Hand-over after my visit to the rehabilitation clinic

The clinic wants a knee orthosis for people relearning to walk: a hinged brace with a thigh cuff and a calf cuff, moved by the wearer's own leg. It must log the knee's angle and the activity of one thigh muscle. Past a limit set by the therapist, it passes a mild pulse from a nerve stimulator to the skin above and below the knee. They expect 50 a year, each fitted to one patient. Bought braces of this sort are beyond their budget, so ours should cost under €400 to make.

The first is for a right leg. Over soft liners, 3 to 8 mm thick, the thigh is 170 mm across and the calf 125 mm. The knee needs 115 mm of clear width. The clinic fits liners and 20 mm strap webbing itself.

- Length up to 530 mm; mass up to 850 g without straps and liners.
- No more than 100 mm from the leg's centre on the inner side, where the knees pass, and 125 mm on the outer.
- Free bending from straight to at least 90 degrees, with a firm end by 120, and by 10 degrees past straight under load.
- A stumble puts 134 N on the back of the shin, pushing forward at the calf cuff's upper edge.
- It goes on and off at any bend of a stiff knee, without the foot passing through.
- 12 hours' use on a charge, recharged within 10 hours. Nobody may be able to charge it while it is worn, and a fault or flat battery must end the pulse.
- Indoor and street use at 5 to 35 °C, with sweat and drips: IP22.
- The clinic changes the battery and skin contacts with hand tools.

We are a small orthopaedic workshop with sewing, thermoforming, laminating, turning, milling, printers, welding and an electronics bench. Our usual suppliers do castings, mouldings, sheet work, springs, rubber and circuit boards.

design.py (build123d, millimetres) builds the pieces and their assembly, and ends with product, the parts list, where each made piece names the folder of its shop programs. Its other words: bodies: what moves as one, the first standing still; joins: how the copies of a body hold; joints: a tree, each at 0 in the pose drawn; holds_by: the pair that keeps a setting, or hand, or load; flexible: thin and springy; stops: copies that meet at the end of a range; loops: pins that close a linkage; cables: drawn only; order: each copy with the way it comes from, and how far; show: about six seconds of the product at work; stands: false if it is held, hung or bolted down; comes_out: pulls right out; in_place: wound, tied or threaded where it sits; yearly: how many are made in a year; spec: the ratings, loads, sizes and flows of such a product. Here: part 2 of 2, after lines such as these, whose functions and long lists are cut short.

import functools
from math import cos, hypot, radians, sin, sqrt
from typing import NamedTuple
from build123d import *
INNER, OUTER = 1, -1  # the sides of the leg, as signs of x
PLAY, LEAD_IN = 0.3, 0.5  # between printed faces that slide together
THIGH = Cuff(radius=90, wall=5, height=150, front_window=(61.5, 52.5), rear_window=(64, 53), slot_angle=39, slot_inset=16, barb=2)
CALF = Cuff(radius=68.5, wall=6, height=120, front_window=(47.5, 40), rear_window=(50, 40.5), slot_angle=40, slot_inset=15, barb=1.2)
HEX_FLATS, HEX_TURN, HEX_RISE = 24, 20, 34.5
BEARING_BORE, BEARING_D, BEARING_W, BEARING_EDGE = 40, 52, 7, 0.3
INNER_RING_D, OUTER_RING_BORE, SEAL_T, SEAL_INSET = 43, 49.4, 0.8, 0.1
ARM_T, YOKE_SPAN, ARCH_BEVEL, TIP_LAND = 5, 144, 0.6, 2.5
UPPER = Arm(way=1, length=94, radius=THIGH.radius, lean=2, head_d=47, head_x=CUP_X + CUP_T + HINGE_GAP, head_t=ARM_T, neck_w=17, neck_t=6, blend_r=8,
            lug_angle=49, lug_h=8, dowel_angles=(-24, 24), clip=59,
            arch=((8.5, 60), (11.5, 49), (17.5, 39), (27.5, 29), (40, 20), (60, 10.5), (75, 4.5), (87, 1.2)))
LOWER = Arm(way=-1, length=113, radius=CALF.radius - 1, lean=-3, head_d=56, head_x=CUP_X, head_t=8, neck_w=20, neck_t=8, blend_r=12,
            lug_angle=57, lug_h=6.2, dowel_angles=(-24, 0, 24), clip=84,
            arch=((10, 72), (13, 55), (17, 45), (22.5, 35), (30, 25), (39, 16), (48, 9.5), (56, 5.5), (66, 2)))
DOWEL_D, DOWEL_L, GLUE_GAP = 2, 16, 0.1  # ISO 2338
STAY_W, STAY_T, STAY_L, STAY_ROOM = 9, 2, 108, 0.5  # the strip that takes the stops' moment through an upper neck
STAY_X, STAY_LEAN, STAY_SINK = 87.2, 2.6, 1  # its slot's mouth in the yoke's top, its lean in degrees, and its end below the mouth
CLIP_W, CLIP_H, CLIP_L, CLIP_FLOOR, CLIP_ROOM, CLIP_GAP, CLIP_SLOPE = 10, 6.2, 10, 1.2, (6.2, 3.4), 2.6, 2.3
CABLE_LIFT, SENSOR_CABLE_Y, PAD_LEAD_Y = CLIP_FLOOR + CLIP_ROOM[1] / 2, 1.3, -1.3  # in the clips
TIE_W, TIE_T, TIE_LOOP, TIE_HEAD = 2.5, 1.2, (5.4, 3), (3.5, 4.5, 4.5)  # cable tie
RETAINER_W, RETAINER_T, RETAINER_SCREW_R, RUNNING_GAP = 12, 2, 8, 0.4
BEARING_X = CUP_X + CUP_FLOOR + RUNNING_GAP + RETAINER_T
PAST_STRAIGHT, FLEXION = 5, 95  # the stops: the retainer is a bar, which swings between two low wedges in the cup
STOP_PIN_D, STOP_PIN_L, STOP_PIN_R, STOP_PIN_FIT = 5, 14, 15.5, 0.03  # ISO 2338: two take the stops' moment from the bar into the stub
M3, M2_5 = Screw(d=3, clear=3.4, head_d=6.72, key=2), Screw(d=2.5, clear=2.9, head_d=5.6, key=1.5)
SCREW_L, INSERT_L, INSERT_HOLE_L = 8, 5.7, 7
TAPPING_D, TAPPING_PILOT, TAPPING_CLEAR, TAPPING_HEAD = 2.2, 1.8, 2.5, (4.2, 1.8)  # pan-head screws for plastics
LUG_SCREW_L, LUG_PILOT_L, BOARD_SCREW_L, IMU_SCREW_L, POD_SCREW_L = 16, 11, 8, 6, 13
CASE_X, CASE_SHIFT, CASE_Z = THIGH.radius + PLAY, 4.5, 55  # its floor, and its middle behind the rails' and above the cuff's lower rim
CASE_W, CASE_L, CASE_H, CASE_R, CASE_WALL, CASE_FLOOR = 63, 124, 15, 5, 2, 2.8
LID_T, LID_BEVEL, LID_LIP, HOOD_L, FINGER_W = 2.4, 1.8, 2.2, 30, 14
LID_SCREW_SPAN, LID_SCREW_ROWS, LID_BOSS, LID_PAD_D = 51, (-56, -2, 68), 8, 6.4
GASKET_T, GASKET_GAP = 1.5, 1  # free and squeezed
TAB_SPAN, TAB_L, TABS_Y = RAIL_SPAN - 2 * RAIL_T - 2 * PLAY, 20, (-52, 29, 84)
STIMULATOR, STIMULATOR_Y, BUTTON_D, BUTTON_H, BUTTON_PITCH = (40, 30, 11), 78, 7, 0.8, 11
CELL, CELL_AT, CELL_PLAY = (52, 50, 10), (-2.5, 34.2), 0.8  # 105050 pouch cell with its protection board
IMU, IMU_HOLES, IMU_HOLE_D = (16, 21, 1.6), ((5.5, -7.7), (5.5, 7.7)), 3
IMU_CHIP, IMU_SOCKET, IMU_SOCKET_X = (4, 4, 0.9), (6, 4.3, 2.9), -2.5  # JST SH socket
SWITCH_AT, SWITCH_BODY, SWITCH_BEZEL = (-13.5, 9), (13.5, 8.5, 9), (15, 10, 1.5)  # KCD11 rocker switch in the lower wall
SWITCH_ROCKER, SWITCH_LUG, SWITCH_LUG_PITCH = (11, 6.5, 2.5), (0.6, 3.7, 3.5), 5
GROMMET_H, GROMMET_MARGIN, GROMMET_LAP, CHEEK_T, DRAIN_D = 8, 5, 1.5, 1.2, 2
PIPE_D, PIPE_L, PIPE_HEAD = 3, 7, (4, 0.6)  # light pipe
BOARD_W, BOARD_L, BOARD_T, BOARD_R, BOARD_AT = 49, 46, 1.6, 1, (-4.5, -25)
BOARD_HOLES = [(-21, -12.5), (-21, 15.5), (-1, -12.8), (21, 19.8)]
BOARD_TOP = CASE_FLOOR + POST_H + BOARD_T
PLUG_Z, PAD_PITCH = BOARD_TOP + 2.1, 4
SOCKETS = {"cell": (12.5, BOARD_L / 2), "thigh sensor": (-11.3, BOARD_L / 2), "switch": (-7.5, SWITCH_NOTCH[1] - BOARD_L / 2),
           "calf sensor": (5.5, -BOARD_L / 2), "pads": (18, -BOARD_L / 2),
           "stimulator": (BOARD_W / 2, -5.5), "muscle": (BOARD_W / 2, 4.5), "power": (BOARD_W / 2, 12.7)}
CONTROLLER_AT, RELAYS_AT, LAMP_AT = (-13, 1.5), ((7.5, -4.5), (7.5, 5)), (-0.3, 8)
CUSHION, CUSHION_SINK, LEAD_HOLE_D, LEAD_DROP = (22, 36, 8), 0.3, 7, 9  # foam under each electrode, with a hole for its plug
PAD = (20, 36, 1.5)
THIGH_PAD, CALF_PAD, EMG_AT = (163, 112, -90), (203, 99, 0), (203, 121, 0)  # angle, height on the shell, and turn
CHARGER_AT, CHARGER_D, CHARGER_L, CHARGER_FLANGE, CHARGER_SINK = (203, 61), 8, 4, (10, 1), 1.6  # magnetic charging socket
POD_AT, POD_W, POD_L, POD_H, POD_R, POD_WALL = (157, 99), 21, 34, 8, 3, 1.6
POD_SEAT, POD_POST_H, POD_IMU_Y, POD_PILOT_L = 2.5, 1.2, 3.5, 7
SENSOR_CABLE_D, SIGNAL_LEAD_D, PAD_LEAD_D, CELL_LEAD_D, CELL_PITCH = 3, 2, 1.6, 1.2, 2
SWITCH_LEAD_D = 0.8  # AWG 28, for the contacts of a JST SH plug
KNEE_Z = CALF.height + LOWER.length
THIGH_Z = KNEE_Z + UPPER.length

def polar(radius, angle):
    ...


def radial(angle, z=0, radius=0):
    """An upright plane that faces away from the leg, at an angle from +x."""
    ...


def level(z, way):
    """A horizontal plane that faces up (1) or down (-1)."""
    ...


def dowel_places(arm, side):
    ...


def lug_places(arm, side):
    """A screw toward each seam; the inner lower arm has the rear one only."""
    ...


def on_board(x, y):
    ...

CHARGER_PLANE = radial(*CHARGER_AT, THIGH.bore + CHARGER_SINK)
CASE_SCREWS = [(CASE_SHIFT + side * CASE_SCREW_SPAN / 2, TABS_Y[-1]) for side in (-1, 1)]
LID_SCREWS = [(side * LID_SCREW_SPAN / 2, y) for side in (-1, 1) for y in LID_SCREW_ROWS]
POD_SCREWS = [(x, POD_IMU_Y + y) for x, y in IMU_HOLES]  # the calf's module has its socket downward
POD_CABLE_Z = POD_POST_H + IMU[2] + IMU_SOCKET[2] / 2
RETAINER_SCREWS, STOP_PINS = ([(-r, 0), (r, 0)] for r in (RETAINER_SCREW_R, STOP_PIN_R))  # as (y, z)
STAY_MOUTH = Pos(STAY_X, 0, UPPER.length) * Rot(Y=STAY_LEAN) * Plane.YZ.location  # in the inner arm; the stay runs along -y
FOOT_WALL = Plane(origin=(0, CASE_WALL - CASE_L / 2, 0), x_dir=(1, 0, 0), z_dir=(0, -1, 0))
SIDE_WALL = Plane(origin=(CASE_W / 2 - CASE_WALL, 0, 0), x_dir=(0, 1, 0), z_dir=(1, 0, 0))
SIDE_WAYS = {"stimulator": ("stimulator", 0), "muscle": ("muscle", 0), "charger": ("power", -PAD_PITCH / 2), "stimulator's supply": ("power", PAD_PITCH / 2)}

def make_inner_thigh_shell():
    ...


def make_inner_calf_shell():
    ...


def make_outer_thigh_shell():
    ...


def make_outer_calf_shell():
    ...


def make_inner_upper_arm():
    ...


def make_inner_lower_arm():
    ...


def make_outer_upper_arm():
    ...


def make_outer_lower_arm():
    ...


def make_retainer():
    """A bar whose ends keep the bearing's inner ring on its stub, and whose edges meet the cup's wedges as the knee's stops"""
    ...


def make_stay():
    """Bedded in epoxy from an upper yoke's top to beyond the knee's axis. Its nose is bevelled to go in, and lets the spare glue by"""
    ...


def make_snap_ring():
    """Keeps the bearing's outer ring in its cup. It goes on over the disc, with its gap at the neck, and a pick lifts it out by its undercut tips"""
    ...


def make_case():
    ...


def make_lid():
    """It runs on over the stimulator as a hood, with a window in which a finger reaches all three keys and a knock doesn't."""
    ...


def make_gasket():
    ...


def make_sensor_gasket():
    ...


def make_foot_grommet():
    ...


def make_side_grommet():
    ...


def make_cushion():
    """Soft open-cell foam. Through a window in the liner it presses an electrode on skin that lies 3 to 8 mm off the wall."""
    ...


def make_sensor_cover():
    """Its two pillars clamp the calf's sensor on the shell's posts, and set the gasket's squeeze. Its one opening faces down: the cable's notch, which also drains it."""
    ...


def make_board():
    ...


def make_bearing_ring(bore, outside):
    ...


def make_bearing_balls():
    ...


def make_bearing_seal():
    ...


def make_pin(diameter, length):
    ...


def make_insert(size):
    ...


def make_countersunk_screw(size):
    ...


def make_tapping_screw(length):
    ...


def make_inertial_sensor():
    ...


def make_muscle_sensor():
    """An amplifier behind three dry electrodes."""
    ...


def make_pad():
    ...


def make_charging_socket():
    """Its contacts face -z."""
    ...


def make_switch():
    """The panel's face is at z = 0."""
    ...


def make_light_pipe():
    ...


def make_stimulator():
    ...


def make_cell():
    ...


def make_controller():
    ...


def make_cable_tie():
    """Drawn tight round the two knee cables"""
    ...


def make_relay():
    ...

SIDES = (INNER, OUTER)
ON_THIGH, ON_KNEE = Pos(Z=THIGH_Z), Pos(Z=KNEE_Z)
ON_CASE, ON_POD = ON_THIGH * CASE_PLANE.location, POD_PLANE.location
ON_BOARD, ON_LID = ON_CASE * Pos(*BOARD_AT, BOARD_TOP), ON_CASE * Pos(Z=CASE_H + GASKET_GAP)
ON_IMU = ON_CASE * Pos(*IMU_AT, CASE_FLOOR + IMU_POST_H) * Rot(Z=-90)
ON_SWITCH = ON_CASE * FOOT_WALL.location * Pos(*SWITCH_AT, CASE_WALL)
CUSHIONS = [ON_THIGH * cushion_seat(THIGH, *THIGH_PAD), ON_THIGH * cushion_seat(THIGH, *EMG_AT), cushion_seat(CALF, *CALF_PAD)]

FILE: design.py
ON_THIGH_PAD, ON_EMG, ON_CALF_PAD = (place * Pos(Z=CUSHION[2]) for place in CUSHIONS)
BEARINGS = [radial(angle, KNEE_Z, BEARING_X).location for angle in (0, 180)]
RETAINERS = [Plane(origin=(side * BEARING_X, 0, KNEE_Z), x_dir=(0, 1, 0), z_dir=(-side, 0, 0)).location for side in SIDES]
RETAINER_HOLES = [retainer * Pos(x, y) for retainer in RETAINERS for x, y in RETAINER_SCREWS]
STAYS = [ON_KNEE * Rot(Z=turn) * STAY_MOUTH * Pos(0, -STAY_SINK, -STAY_T / 2) for turn in (0, 180)]
TIES = [Plane(origin=(-arm.clip_x - CABLE_LIFT, 0, KNEE_Z + arm.way * (arm.clip + CLIP_L / 2 + PLAY)), x_dir=(0, 1, 0), z_dir=(0, 0, arm.way)).location
        for arm in (UPPER, LOWER)]  # against the clips, so that a pull at the knee reaches no plug
LID_HOLES = [ON_CASE * Pos(x, y, CASE_H) for x, y in LID_SCREWS]
CASE_HOLES = [ON_CASE * Pos(x, y) for x, y in CASE_SCREWS]
JOINTS = [(arm, side, KNEE_Z + arm.way * arm.length) for side in SIDES for arm in (UPPER, LOWER)]  # of an arm and its shell

if __name__ == "__main__":
    outer_ring, inner_ring = make_bearing_ring(OUTER_RING_BORE, BEARING_D), make_bearing_ring(BEARING_BORE, INNER_RING_D)
    balls, seal, tie, relay = make_bearing_balls(), make_bearing_seal(), make_cable_tie(), make_relay()
    retainer, snap_ring, sensor, cushion, pad = make_retainer(), make_snap_ring(), make_inertial_sensor(), make_cushion(), make_pad()
    insert, stub_insert, m3_screw, retainer_screw = make_insert(M3), make_insert(M2_5), make_countersunk_screw(M3), make_countersunk_screw(M2_5)
    dowel, stop_pin, stay = make_pin(DOWEL_D, DOWEL_L), make_pin(STOP_PIN_D, STOP_PIN_L), make_stay()
    lug_screw, board_screw, imu_screw, pod_screw = (make_tapping_screw(length) for length in (LUG_SCREW_L, BOARD_SCREW_L, IMU_SCREW_L, POD_SCREW_L))
    assembly = Compound(children=[
        ON_THIGH * make_inner_thigh_shell(),  # Inner thigh shell-1
        ON_THIGH * make_outer_thigh_shell(),  # Outer thigh shell-1
        Location() * make_inner_calf_shell(),  # Inner calf shell-1
        Location() * make_outer_calf_shell(),  # Outer calf shell-1
        ON_KNEE * make_inner_upper_arm(),  # Inner upper arm-1
        ON_KNEE * make_outer_upper_arm(),  # Outer upper arm-1
        ON_KNEE * make_inner_lower_arm(),  # Inner lower arm-1
        ON_KNEE * make_outer_lower_arm(),  # Outer lower arm-1
        *[place * stay for place in STAYS],  # Stay
        *[place * outer_ring for place in BEARINGS],  # Bearing outer ring
        *[place * inner_ring for place in BEARINGS],  # Bearing inner ring
        *[place * Pos(Z=BEARING_W / 2) * balls for place in BEARINGS],  # Bearing balls
        *[place * Pos(Z=z) * seal for place in BEARINGS for z in (SEAL_INSET, BEARING_W - SEAL_INSET - SEAL_T)],  # Bearing seal
        *[place * retainer for place in RETAINERS],  # Retainer
        *[place * Pos(x, y, RETAINER_T - STOP_PIN_L) * stop_pin for place in RETAINERS for x, y in STOP_PINS],  # Stop pin
        *[place * Pos(Z=BEARING_W) * snap_ring for place in BEARINGS],  # Snap ring
        *[place * stub_insert for place in RETAINER_HOLES],  # Stub insert
        *[place * insert for place in CASE_HOLES + LID_HOLES],  # Insert
        *[place * Pos(Z=RETAINER_T) * retainer_screw for place in RETAINER_HOLES],  # Retainer screw
        *[Pos(x, y, z - DOWEL_L / 2) * dowel for arm, side, z in JOINTS for x, y in dowel_places(arm, side)],  # Dowel
        *[Pos(x, y) * level(z, -arm.way).location * Pos(Z=arm.lug_h) * lug_screw for arm, side, z in JOINTS for x, y in lug_places(arm, side)],  # Lug screw
        ON_CASE * make_case(),  # Case-1
        ON_LID * make_lid(),  # Lid-1
        ON_CASE * Pos(Z=CASE_H) * make_gasket(),  # Gasket-1
        ON_CASE * FOOT_WALL.location * make_foot_grommet(),  # Foot grommet-1
        ON_CASE * SIDE_WALL.location * make_side_grommet(),  # Side grommet-1
        ON_SWITCH * make_switch(),  # Off switch-1
        ON_LID * Pos(*on_board(*LAMP_AT), LID_T) * make_light_pipe(),  # Light pipe-1
        *[place * Pos(Z=CASE_FLOOR) * m3_screw for place in CASE_HOLES],  # Case screw
        *[place * Pos(Z=GASKET_GAP + LID_T) * m3_screw for place in LID_HOLES],  # Lid screw
        ON_BOARD * Pos(Z=-BOARD_T) * make_board(),  # Carrier board-1
        ON_BOARD * Pos(*CONTROLLER_AT) * make_controller(),  # Controller-1
        *[ON_BOARD * Pos(*place) * relay for place in RELAYS_AT],  # Relay
        *[ON_BOARD * Pos(x, y) * board_screw for x, y in BOARD_HOLES],  # Board screw
        *[ON_IMU * Pos(x, y, IMU[2]) * imu_screw for x, y in IMU_HOLES],  # Sensor screw
        ON_IMU * sensor,  # Inertial sensor-1
        ON_POD * Pos(0, POD_IMU_Y, POD_POST_H) * sensor,  # Inertial sensor-2
        ON_POD * make_sensor_gasket(),  # Sensor gasket-1
        ON_POD * make_sensor_cover(),  # Sensor cover-1
        *[ON_POD * Pos(x, y, POD_H) * pod_screw for x, y in POD_SCREWS],  # Cover screw
        ON_CASE * Pos(*CELL_AT, CASE_FLOOR) * make_cell(),  # Cell-1
        ON_CASE * Pos(0, STIMULATOR_Y, CASE_FLOOR) * make_stimulator(),  # Stimulator-1
        ON_THIGH * CHARGER_PLANE.location * make_charging_socket(),  # Charging socket-1
        *[place * cushion for place in CUSHIONS],  # Cushion
        ON_EMG * make_muscle_sensor(),  # Muscle sensor-1
        ON_THIGH_PAD * pad,  # Thigh pad-1
        ON_CALF_PAD * pad,  # Calf pad-1
        *[place * tie for place in TIES],  # Cable tie
    ])


# ---------------------------------------------------------------- product

def copies(name, *numbers):
    return [f"{name}-{n}" for n in numbers]


def printed(name):
    return {"folder": name.lower().replace(" ", "_"), "material": "PLA, heat-resisting", "finish": "#b4bad6 plastic"}


def in_case(x, y, z, way):
    """A point of a cable, from the case's own coordinates."""
    return ["thigh", list((ON_CASE * Pos(x, y, z)).position), [-way[2], -way[0], way[1]]]


def leaving(body, place, point, way):
    """A point of a cable, from the coordinates of a piece that stands at this place."""
    start = (place * Pos(*point)).position
    return [body, list(start), list((place * Pos(*point) * Pos(*way)).position - start)]


def at_socket(name, way, aside=0):
    x, y = on_board(*SOCKETS[name])
    return in_case(x + aside, y, PLUG_Z, way)


def into_side(lead):
    """A lead's way through the side grommet to its socket."""
    socket, aside = SIDE_WAYS[lead]
    x, y = on_board(*SOCKETS[socket])
    return [in_case(CASE_W / 2 + CHEEK_T, y + aside, PLUG_Z, (-1, 0, 0)), in_case(x, y + aside / 2, PLUG_Z, (-1, 0, 0))]


def down_channel(lead, x, z):
    """A lead's way down the channel in front of the case, and in at its side."""
    socket, aside = SIDE_WAYS[lead]
    return [in_case(x, on_board(*SOCKETS[socket])[1] + aside + 2 * BEND_R, z, (0, -1, 0)), *into_side(lead)]


def out_of_foot(name, aside=0):
    """A lead's way from its socket down through the foot grommet."""
    return [at_socket(name, (0, -1, 0), aside), in_case(on_board(*SOCKETS[name])[0] + aside, -CASE_L / 2 - CHEEK_T, PLUG_Z, (0, -1, 0))]


def across_knee(y):
    """A cable's way through the upper tie and clip to the lower ones, in a bow behind the hinge that slackens as the knee bends."""
    past_tie = CLIP_L / 2 + PLAY + TIE_W
    return [["thigh", [-UPPER.clip_x - CABLE_LIFT, y, KNEE_Z + UPPER.clip + past_tie], DOWN],
            ["thigh", [-UPPER.clip_x - CABLE_LIFT, y, KNEE_Z + UPPER.clip - CLIP_L / 2], DOWN],
            ["thigh", [-UPPER.head_x - ARM_T - CABLE_LIFT - 1, y + UPPER.neck_w, KNEE_Z + UPPER.head_d / 6], [0.1, 0.4, -1]],
            ["calf", [-LOWER.clip_x - CABLE_LIFT, y, KNEE_Z - LOWER.clip + CLIP_L / 2], DOWN],
            ["calf", [-LOWER.clip_x - CABLE_LIFT, y, KNEE_Z - LOWER.clip - past_tie], DOWN]]


def drip_loop():
    """The sensor cable's way down beside the calf's pod, and up into it from below."""
    radius, foot = 3 * SENSOR_CABLE_D, -POD_L / 2 - 1
    way = [(2 * radius, POD_L / 2, (0, -1, 0)), (2 * radius, foot, (0, -1, 0)), (radius, foot - radius, (-1, 0, 0)), (0, foot, (0, 1, 0)), (0, POD_IMU_Y - IMU[1] / 2, (0, 1, 0))]
    return [leaving("calf", ON_POD, (IMU_SOCKET_X + x, y, POD_CABLE_Z - x / 3), heading) for x, y, heading in way]


def fasteners(name, places, arm, side):
    """The copies that fix this arm to its shell."""
    owners = [(each, its_side) for each, its_side, _ in JOINTS for _ in places(each, its_side)]
    return [f"{name}-{n}" for n, owner in enumerate(owners, 1) if owner == (arm, side)]


def lug_screws(arm, side):
    return fasteners("Lug screw", lug_places, arm, side)


def dowels(arm, side):
    return fasteners("Dowel", dowel_places, arm, side)


def side_steps(side, name, n):
    """One side of the brace, the n-th: its hinge, then its two shells."""
    inward, pair = [-side, 0, 0], (2 * n - 1, 2 * n)
    return [
        {"put": [f"{name} upper arm-1"]},
        {"put": [f"Stay-{n}"], "from": [side * sin(radians(STAY_LEAN)), 0, cos(radians(STAY_LEAN))], "travel": STAY_L + 5},
        {"put": copies("Stub insert", *pair), "from": inward, "travel": 10},
        {"put": [f"Bearing inner ring-{n}", f"Bearing outer ring-{n}", f"Bearing balls-{n}", *copies("Bearing seal", *pair)], "from": inward, "travel": 12},
        {"put": [f"Retainer-{n}"], "from": inward, "travel": 10},
        {"put": copies("Retainer screw", *pair), "from": inward, "travel": 12},
        {"put": copies("Stop pin", *pair), "from": inward, "travel": 18},  # glued into the stub through the retainer, which is their jig, and set flush with it
        {"put": [f"{name} lower arm-1"], "from": inward, "travel": 20},
        {"put": [f"Snap ring-{n}"], "in_place": "opened"},  # a split ring, wound into its groove from one tip
        {"put": dowels(UPPER, side), "from": UP, "travel": 12},
        {"put": [f"{name} thigh shell-1"], "from": UP, "travel": 15},
        {"put": lug_screws(UPPER, side), "from": DOWN, "travel": 20},
        {"put": dowels(LOWER, side), "from": DOWN, "travel": 12},
        {"put": [f"{name} calf shell-1"], "from": DOWN, "travel": 15},
        {"put": lug_screws(LOWER, side), "from": UP, "travel": 20},
    ]


UP, DOWN, OUTWARD = [0, 0, 1], [0, 0, -1], [-1, 0, 0]
POD_OUTWARD = [*polar(1, POD_AT[0]), 0]
IMU_PLUG_Z = IMU[2] + IMU_SOCKET[2] / 2
BEND_R = 3 * SIGNAL_LEAD_D
CHANNEL_X = CASE_W / 2 + CHEEK_T + BEND_R  # between the case and the front rail
WEDGE = (-CASE_W / 2 + CASE_WALL, -3.5)  # x and z of the room between the case's floor and the cuff, beside the rear rail
MOUNTS = [(f"{name} {end} arm-1", f"{name} {cuff} shell-1", dowels(arm, side))
          for name, side in (("Inner", INNER), ("Outer", OUTER)) for end, cuff, arm in (("upper", "thigh", UPPER), ("lower", "calf", LOWER))]
PARTING = 80  # mm that the sides are drawn apart to pass the leg
SHIN_LOAD = 134  # N, on the back of the shin
BEARING = "ball bearing 6808-2RS 40x52x7"
M3_SCREW, M2_5_SCREW = (f"ISO10642 M{size.d}x{SCREW_L}" for size in (M3, M2_5))  # each with a nylon locking patch
SKIN_PAD = {"bought": "TENS pad 20 x 36, carbon rubber with a 2 mm pin socket, for peel-off gel sheets", "material": "rubber", "finish": "black rubber", "grams": 2}

product = {
    "name": "3D-printed knee orthosis",
    "yearly": 50,
    "pieces": {
        **{name: printed(name) for name in ("Inner thigh shell", "Outer thigh shell", "Inner calf shell", "Outer calf shell", "Inner upper arm",
                                            "Outer upper arm", "Inner lower arm", "Outer lower arm", "Case", "Lid", "Sensor cover")},
        "Retainer": {"folder": "retainer", "material": "aluminium 5052-H32", "finish": "aluminium"},
        "Stay": {"folder": "stay", "material": "stainless spring steel 301", "finish": "steel"},
        "Snap ring": {"folder": "snap_ring", "material": "stainless spring steel 301", "finish": "steel", "flexible": True},
        "Gasket": {"folder": "gasket", "material": "foam", "finish": "black rubber"},
        "Sensor gasket": {"folder": "sensor_gasket", "material": "foam", "finish": "black rubber"},
        "Foot grommet": {"folder": "foot_grommet", "material": "silicone", "finish": "black rubber"},
        "Side grommet": {"folder": "side_grommet", "material": "silicone", "finish": "black rubber"},
        "Cushion": {"folder": "cushion", "material": "foam", "finish": "#b4bad6 rubber"},
        "Carrier board": {"folder": "carrier_board", "material": "FR4", "finish": "green plastic"},
        "Bearing outer ring": {"bought": BEARING, "material": "bearing steel 100Cr6", "finish": "steel", "grams": 11},
        "Bearing inner ring": {"bought": BEARING, "material": "bearing steel 100Cr6", "finish": "steel", "grams": 11},
        "Bearing balls": {"bought": BEARING, "material": "bearing steel 100Cr6", "finish": "steel", "grams": 7},
        "Bearing seal": {"bought": BEARING, "material": "rubber NBR", "finish": "#f02838 rubber", "grams": 1},
        "Insert": {"bought": f"INSERT M3x{INSERT_L}"},
        "Stub insert": {"bought": f"INSERT M{M2_5.d}x{INSERT_L}"},
        "Retainer screw": {"bought": M2_5_SCREW},
        "Case screw": {"bought": M3_SCREW},
        "Lid screw": {"bought": M3_SCREW},
        "Dowel": {"bought": f"ISO2338 {DOWEL_D}x{DOWEL_L}"},
        "Stop pin": {"bought": f"ISO2338 {STOP_PIN_D}x{STOP_PIN_L}"},
        "Lug screw": {"bought": f"TAPPING {TAPPING_D}x{LUG_SCREW_L}"},
        "Board screw": {"bought": f"TAPPING {TAPPING_D}x{BOARD_SCREW_L}"},
        "Sensor screw": {"bought": f"TAPPING {TAPPING_D}x{IMU_SCREW_L}"},
        "Cover screw": {"bought": f"TAPPING {TAPPING_D}x{POD_SCREW_L}"},
        "Controller": {"bought": "XIAO ESP32-C6 module 3.3 V 0.3 W, Wi-Fi and Bluetooth, with its own aerial", "material": "FR4", "finish": "#30343c plastic", "grams": 2},
        "Relay": {"bought": "signal relay G6K-2F-Y 3 V 0.1 W, two poles", "material": "PBT-GF30", "finish": "white plastic", "grams": 1},
        "Inertial sensor": {"bought": "MPU-6050 inertial sensor module 3.3 V 4 mA", "material": "FR4", "finish": "#1f4fa8 plastic", "grams": 2},
        "Muscle sensor": {"bought": "surface EMG sensor 3.3 V 9 mA, dry electrodes", "material": "FR4", "finish": "#a82020 plastic", "grams": 5},
        "Stimulator": {"bought": "TENS stimulator module 3.3 V 0.05 W, one channel, transformer-isolated output of 30 mA pulses, three sealed keys, starts at zero strength, IP22",
                       "material": "ABS", "finish": "white plastic", "grams": 13},
        "Cell": {"bought": "LiPo cell 105050 3.7 V 3000 mAh, with a thermistor on its own protection board", "material": "aluminium", "finish": "aluminium", "grams": 54},
        "Off switch": {"bought": "sealed rocker switch KCD11 10 x 15, 3 A, snap-in", "material": "PA6", "finish": "black plastic", "grams": 2},
        "Charging socket": {"bought": "magnetic charging socket 8 mm, two poles, 5 V 1 A, sealed, with lead", "material": "PBT-GF30", "finish": "black plastic", "grams": 1},
        "Light pipe": {"bought": f"light pipe {PIPE_D} x {PIPE_L}", "material": "PC", "finish": "clear", "grams": 0.1},
        "Thigh pad": SKIN_PAD,
        "Calf pad": SKIN_PAD,
        "Cable tie": {"bought": f"cable tie {TIE_W} x 100, trimmed", "material": "PA6", "finish": "black plastic", "grams": 0.1, "flexible": True},
    },
    "bodies": {
        "thigh": ["Outer thigh shell-1", "Outer upper arm-1"],
        "calf": ["Outer calf shell-1", "Outer lower arm-1", "Bearing outer ring-2", "Bearing balls-2", *copies("Bearing seal", 3, 4), "Snap ring-2",
                 *dowels(LOWER, OUTER), *lug_screws(LOWER, OUTER), "Inertial sensor-2", "Sensor gasket-1", "Sensor cover-1",
                 *copies("Cover screw", 1, 2), "Cushion-3", "Calf pad-1", "Cable tie-2"],
        "inner thigh": ["Inner thigh shell-1", "Inner upper arm-1", "Stay-1", "Bearing inner ring-1", "Retainer-1", *copies("Stub insert", 1, 2),
                        *copies("Retainer screw", 1, 2), *copies("Stop pin", 1, 2), *dowels(UPPER, INNER), *lug_screws(UPPER, INNER)],
        "inner calf": ["Inner calf shell-1", "Inner lower arm-1", "Bearing outer ring-1", "Bearing balls-1", *copies("Bearing seal", 1, 2), "Snap ring-1",
                       *dowels(LOWER, INNER), *lug_screws(LOWER, INNER)],
    },
    "joins": [
        *[[arm, shell, "glue"] for arm, shell, _ in MOUNTS],
        *[[dowel, piece, "glue"] for *mount, its_dowels in MOUNTS for dowel in its_dowels for piece in mount],
        *[[copy, f"{name} upper arm-1", "glue"] for n, name in ((1, "Inner"), (2, "Outer")) for copy in (f"Stay-{n}", *copies("Stop pin", 2 * n - 1, 2 * n))],
        *[[f"Bearing {ring} ring-{n}", f"{name} {arm} arm-1", "press"] for n, name in ((1, "Inner"), (2, "Outer")) for ring, arm in (("inner", "upper"), ("outer", "lower"))],
        *[[f"Snap ring-{n}", f"{name} lower arm-1", "snap"] for n, name in ((1, "Inner"), (2, "Outer"))],
        *[[f"Stub insert-{2 * i + k}", host, "press"] for i, host in enumerate(("Inner upper arm-1", "Outer upper arm-1")) for k in (1, 2)],
        *[[f"Insert-{n}", "Outer thigh shell-1" if n <= len(CASE_SCREWS) else "Case-1", "press"] for n in range(1, len(CASE_SCREWS + LID_SCREWS) + 1)],
        ["Controller-1", "Carrier board-1", "solder"], *[[copy, "Carrier board-1", "solder"] for copy in copies("Relay", 1, 2)],
        ["Off switch-1", "Case-1", "snap"], ["Light pipe-1", "Lid-1", "glue"], ["Charging socket-1", "Outer thigh shell-1", "glue"],
        # These are held by adhesive tape, and peel off to be changed
        ["Cell-1", "Case-1", "glue"], ["Stimulator-1", "Case-1", "glue"], ["Gasket-1", "Case-1", "glue"], ["Sensor gasket-1", "Outer calf shell-1", "glue"],
        ["Cushion-1", "Outer thigh shell-1", "glue"], ["Cushion-2", "Outer thigh shell-1", "glue"], ["Cushion-3", "Outer calf shell-1", "glue"],
        ["Thigh pad-1", "Cushion-1", "glue"], ["Muscle sensor-1", "Cushion-2", "glue"], ["Calf pad-1", "Cushion-3", "glue"],
    ],
    "joints": [
        {"name": "knee", "type": "hinge", "on": "thigh", "moves": "calf", "at": [0, 0, KNEE_Z], "axis": [1, 0, 0], "range": [-PAST_STRAIGHT, FLEXION], "holds_by": "hand"},
        # Both cuffs part along the knee's own axis, so the bend of the knee doesn't matter
        {"name": "opening", "type": "slide", "on": "thigh", "moves": "inner thigh", "at": [0, 0, THIGH_Z + THIGH.height / 2], "axis": [1, 0, 0], "range": [0, PARTING],
         "comes_out": True, "holds_by": ["Inner thigh shell-1", "Outer thigh shell-1"]},
        {"name": "calf opening", "type": "slide", "on": "calf", "moves": "inner calf", "at": [0, 0, CALF.height / 2], "axis": [1, 0, 0], "range": [0, PARTING],
         "comes_out": True, "holds_by": ["Inner calf shell-1", "Outer calf shell-1"]},
    ],
    "loops": [{"between": ["inner thigh", "inner calf"], "at": [BEARING_X + BEARING_W / 2, 0, KNEE_Z], "axis": [1, 0, 0]}],  # the inner bearing
    "stops": [*[{"joint": "knee", "at": angle, "between": [f"{name} lower arm-1", f"Retainer-{n}"]} for n, name in ((1, "Inner"), (2, "Outer")) for angle in (-PAST_STRAIGHT, FLEXION)],
              {"joint": "opening", "at": 0, "between": ["Inner thigh shell-1", "Outer thigh shell-1"]},
              {"joint": "calf opening", "at": 0, "between": ["Inner calf shell-1", "Outer calf shell-1"]}],
    # Rail VBAT: the cell, 3.7 V, through socket J1, a 0.5 A resettable fuse and the off switch on J8 to the regulator; 190 mA, 430 mA in radio bursts: 12 hours from an aged cell.
    # Rail +3V3: the regulator, 3.3 V and 600 mA at most, for the controller, the relays' coils, the three sensors and the stimulator. It is shut off while the cell charges.
    # Rail VIN: 5 V from the charging socket, by J7, to the charger, which gives the cell 400 mA. That socket faces the leg, so no charger can be put on while the brace is worn.
    # Thigh and calf sensor: the controller's two-wire bus, by J2 and by the knee cable on J3; the calf's address jumper is closed (0x69).
    # Muscle sensor: an analogue input, by J4. The cell's voltage: another, through a divider.
    # Relays: two in series, each with a transistor on its own controller output; they are released when the switch is off, after a reset, when an angle sensor falls silent or freezes, and while the cell charges.
    # Watchdog: a timer chip beside the controller, which cuts the supply of both coils when the program hasn't fed it for a second.
    # Stimulator: 15 mA from +3V3, by the other two ways of J7. It has no cell of its own, so the off switch and the charger stop it; its keys set the strength in wear.
    # Pads: the stimulator's own isolated output, by J5 and both poles of each relay to J6. A released relay gives it a dummy load instead.
    # An optocoupler in that circuit tells the controller whether pulses flow: a stopped stimulator, a lifted pad or a low cell sets off the sounder.
    # Lamp: it blinks while the brace runs, and the charger lights it when the cell is full. There are no motors or brakes.
    # Each cable ends in a keyed JST plug, put in with the lid off, and each pad's lead in a 2 mm pin; they are left undrawn
    "cables": [
        *[{"d": CELL_LEAD_D, "finish": f"{colour} rubber", "through": [
            in_case(CELL_AT[0] + CELL[0] / 2, CELL_AT[1] - CELL[1] / 3, PLUG_Z - 2 + x, (1, -0.5, 0)),
            in_case(CELL_AT[0] + CELL[0] / 2 - 2, CELL_AT[1] - CELL[1] / 2 - 4, PLUG_Z - 1 + x, (-1, 0, 0)), at_socket("cell", (0, -1, 0), x)]}
          for colour, x in (("red", CELL_PITCH / 2), ("black", -CELL_PITCH / 2))],
        *[{"d": SWITCH_LEAD_D, "finish": "red rubber", "through": [
            leaving("thigh", ON_SWITCH, (i * SWITCH_LUG_PITCH / 2, 0, -SWITCH_BODY[2] - SWITCH_LUG[2]), (0, 0, -1)), at_socket("switch", (0, 1, 0), i * CELL_PITCH / 2)]}
          for i in (-1, 1)],

        {"d": PAD_LEAD_D, "finish": "black rubber", "through": [
            leaving("thigh", ON_IMU, (IMU_SOCKET_X, -IMU[1] / 2, IMU_PLUG_Z), (-0.5, -1, 0.5)), at_socket("thigh sensor", (0, -1, 0))]},
        {"d": SIGNAL_LEAD_D, "finish": "white rubber", "through": [
            in_case(STIMULATOR[0] / 2, STIMULATOR_Y + BEND_R, PLUG_Z - 3, (1, 0, 0)), in_case(CHANNEL_X - 3, LID_SCREW_ROWS[-1], BOARD_TOP - 5, (0, -1, 0)),
            *down_channel("stimulator", CHANNEL_X - 1, BOARD_TOP - 5)]},
        {"d": SIGNAL_LEAD_D, "finish": "red rubber", "through": [
            in_case(STIMULATOR[0] / 2, STIMULATOR_Y, PLUG_Z - 2, (1, 0, 0)), in_case(CHANNEL_X - 3, LID_SCREW_ROWS[-1], PLUG_Z - 2, (0, -1, 0)),
            *down_channel("stimulator's supply", CHANNEL_X - 1, PLUG_Z - 1)]},
        {"d": SIGNAL_LEAD_D, "finish": "black rubber", "through": [
            leaving("thigh", ON_EMG, (0, -LEAD_DROP, 0), (0, 0, -1)), leaving("thigh", CUSHIONS[1], (0, -LEAD_DROP, -THIGH.wall), (0, 0, -1)),
            in_case(CHANNEL_X + 1, TABS_Y[1] + TAB_L / 2, BOARD_TOP - 2, (0, -1, 0)), *down_channel("muscle", CHANNEL_X + 1, BOARD_TOP - 2)]},
        {"d": SIGNAL_LEAD_D, "finish": "black rubber", "through": [
            leaving("thigh", ON_THIGH * CHARGER_PLANE.location, (0, 0, CHARGER_L), (0, 0, 1)), *into_side("charger")]},
        {"d": PAD_LEAD_D, "finish": "white rubber", "through": [
            *out_of_foot("pads", PAD_PITCH / 2), in_case(0, -CASE_L / 2 - 2 * BEND_R, PAD_LEAD_D, (-1, 0, 0)),
            in_case(WEDGE[0], -CASE_L / 2, WEDGE[1], (0, 1, 0)), in_case(WEDGE[0], THIGH_PAD[1] - CASE_Z - BEND_R, WEDGE[1], (0, 1, 0)),
            leaving("thigh", CUSHIONS[0], (0, -LEAD_DROP, -THIGH.wall / 2), (0, 0, 1)), leaving("thigh", ON_THIGH_PAD, (0, -LEAD_DROP, 0), (0, 0, 1))]},
        {"d": SENSOR_CABLE_D, "finish": "black rubber", "through": [
            *out_of_foot("calf sensor"), *across_knee(SENSOR_CABLE_Y), *drip_loop()]},
        {"d": PAD_LEAD_D, "finish": "white rubber", "through": [
            *out_of_foot("pads", -PAD_PITCH / 2), *across_knee(PAD_LEAD_Y),
            ["calf", [-CALF.radius - PAD_LEAD_D, 0, CALF.height - 8], DOWN],
            ["calf", [-CALF.seam_y, -2, CALF.height / 2 + HEX_RISE + 2], [0.7, -0.4, -0.6]],
            leaving("calf", ON_CALF_PAD, (PAD[0] / 2, -LEAD_DROP / 2, PAD[2] / 2), (-1, 0, 0))]},
    ],
    "order": [
        *side_steps(OUTER, "Outer", 2),
        {"put": copies("Insert", 1, 2), "from": OUTWARD, "travel": 20},
        {"put": ["Charging socket-1"], "from": [*polar(-1, CHARGER_AT[0]), 0], "travel": 20},
        *[{"put": [copy], "from": [*polar(-1, place[0]), 0], "travel": 20}
          for n, (electrode, place) in enumerate((("Thigh pad-1", THIGH_PAD), ("Muscle sensor-1", EMG_AT), ("Calf pad-1", CALF_PAD)), 1) for copy in (f"Cushion-{n}", electrode)],
        {"group": "inner side", "steps": side_steps(INNER, "Inner", 1)},
        {"put": ["@inner side"], "from": [1, 0, 0], "travel": 40},  # pressed home, so that the keys click in
        {"group": "board", "steps": [{"put": ["Carrier board-1"]}, {"put": ["Controller-1", *copies("Relay", 1, 2)], "from": OUTWARD, "travel": 10}]},
        {"group": "case", "steps": [
            {"put": ["Case-1"]},
            {"put": copies("Insert", *range(3, 9)), "from": OUTWARD, "travel": 10},
            {"put": ["Off switch-1"], "from": DOWN, "travel": 20},
            {"put": ["Inertial sensor-1", "Cell-1", "Stimulator-1"], "from": OUTWARD, "travel": 20},
            {"put": copies("Sensor screw", 1, 2), "from": OUTWARD, "travel": 20},
            {"put": ["@board"], "from": OUTWARD, "travel": 20},
            {"put": copies("Board screw", 1, 2, 3, 4), "from": OUTWARD, "travel": 20}]},
        {"put": ["@case"], "from": UP, "travel": THIGH.height + 10},
        {"put": copies("Case screw", 1, 2), "from": OUTWARD, "travel": 20},
        {"put": ["Foot grommet-1", "Side grommet-1"], "from": OUTWARD, "travel": 15},  # with their leads, which are plugged in now
        {"put": ["Gasket-1"], "from": OUTWARD, "travel": 10},
        {"put": ["Lid-1"], "from": OUTWARD, "travel": 10},
        {"put": ["Light pipe-1", *copies("Lid screw", *range(1, 7))], "from": OUTWARD, "travel": 12},
        {"put": ["Sensor gasket-1", "Inertial sensor-2"], "from": POD_OUTWARD, "travel": 15},
        {"put": ["Sensor cover-1"], "from": POD_OUTWARD, "travel": 15},
        {"put": copies("Cover screw", 1, 2), "from": POD_OUTWARD, "travel": 18},
        {"put": copies("Cable tie", 1, 2), "in_place": "tied"},
    ],
    "show": [*[{"move": {"knee": angle}, "seconds": seconds} for angle, seconds in ((18, 0.4), (5, 0.4), (62, 0.6), (0, 0.6), (FLEXION, 1.1), (45, 0.6))],
             {"move": {"opening": PARTING}, "seconds": 0.9}, {"move": {"opening": 0}, "seconds": 0.9}, {"move": {"knee": 0}, "seconds": 0.5}],
    "stands": False,
    "spec": {
        "grams": 790,
        "size": [None, None, THIGH_Z + THIGH.height],
        "volts": 3.7,
        "run_hours": 12,
        "ip": 22,
        "loads": [{"on": f"{name} calf shell-1", "newtons": SHIN_LOAD / 2, "way": [0, -1, 0], "at": [side * CALF.seam_y, 0, CALF.height]}
                  for name, side in (("Inner", INNER), ("Outer", OUTER))],
    },
}
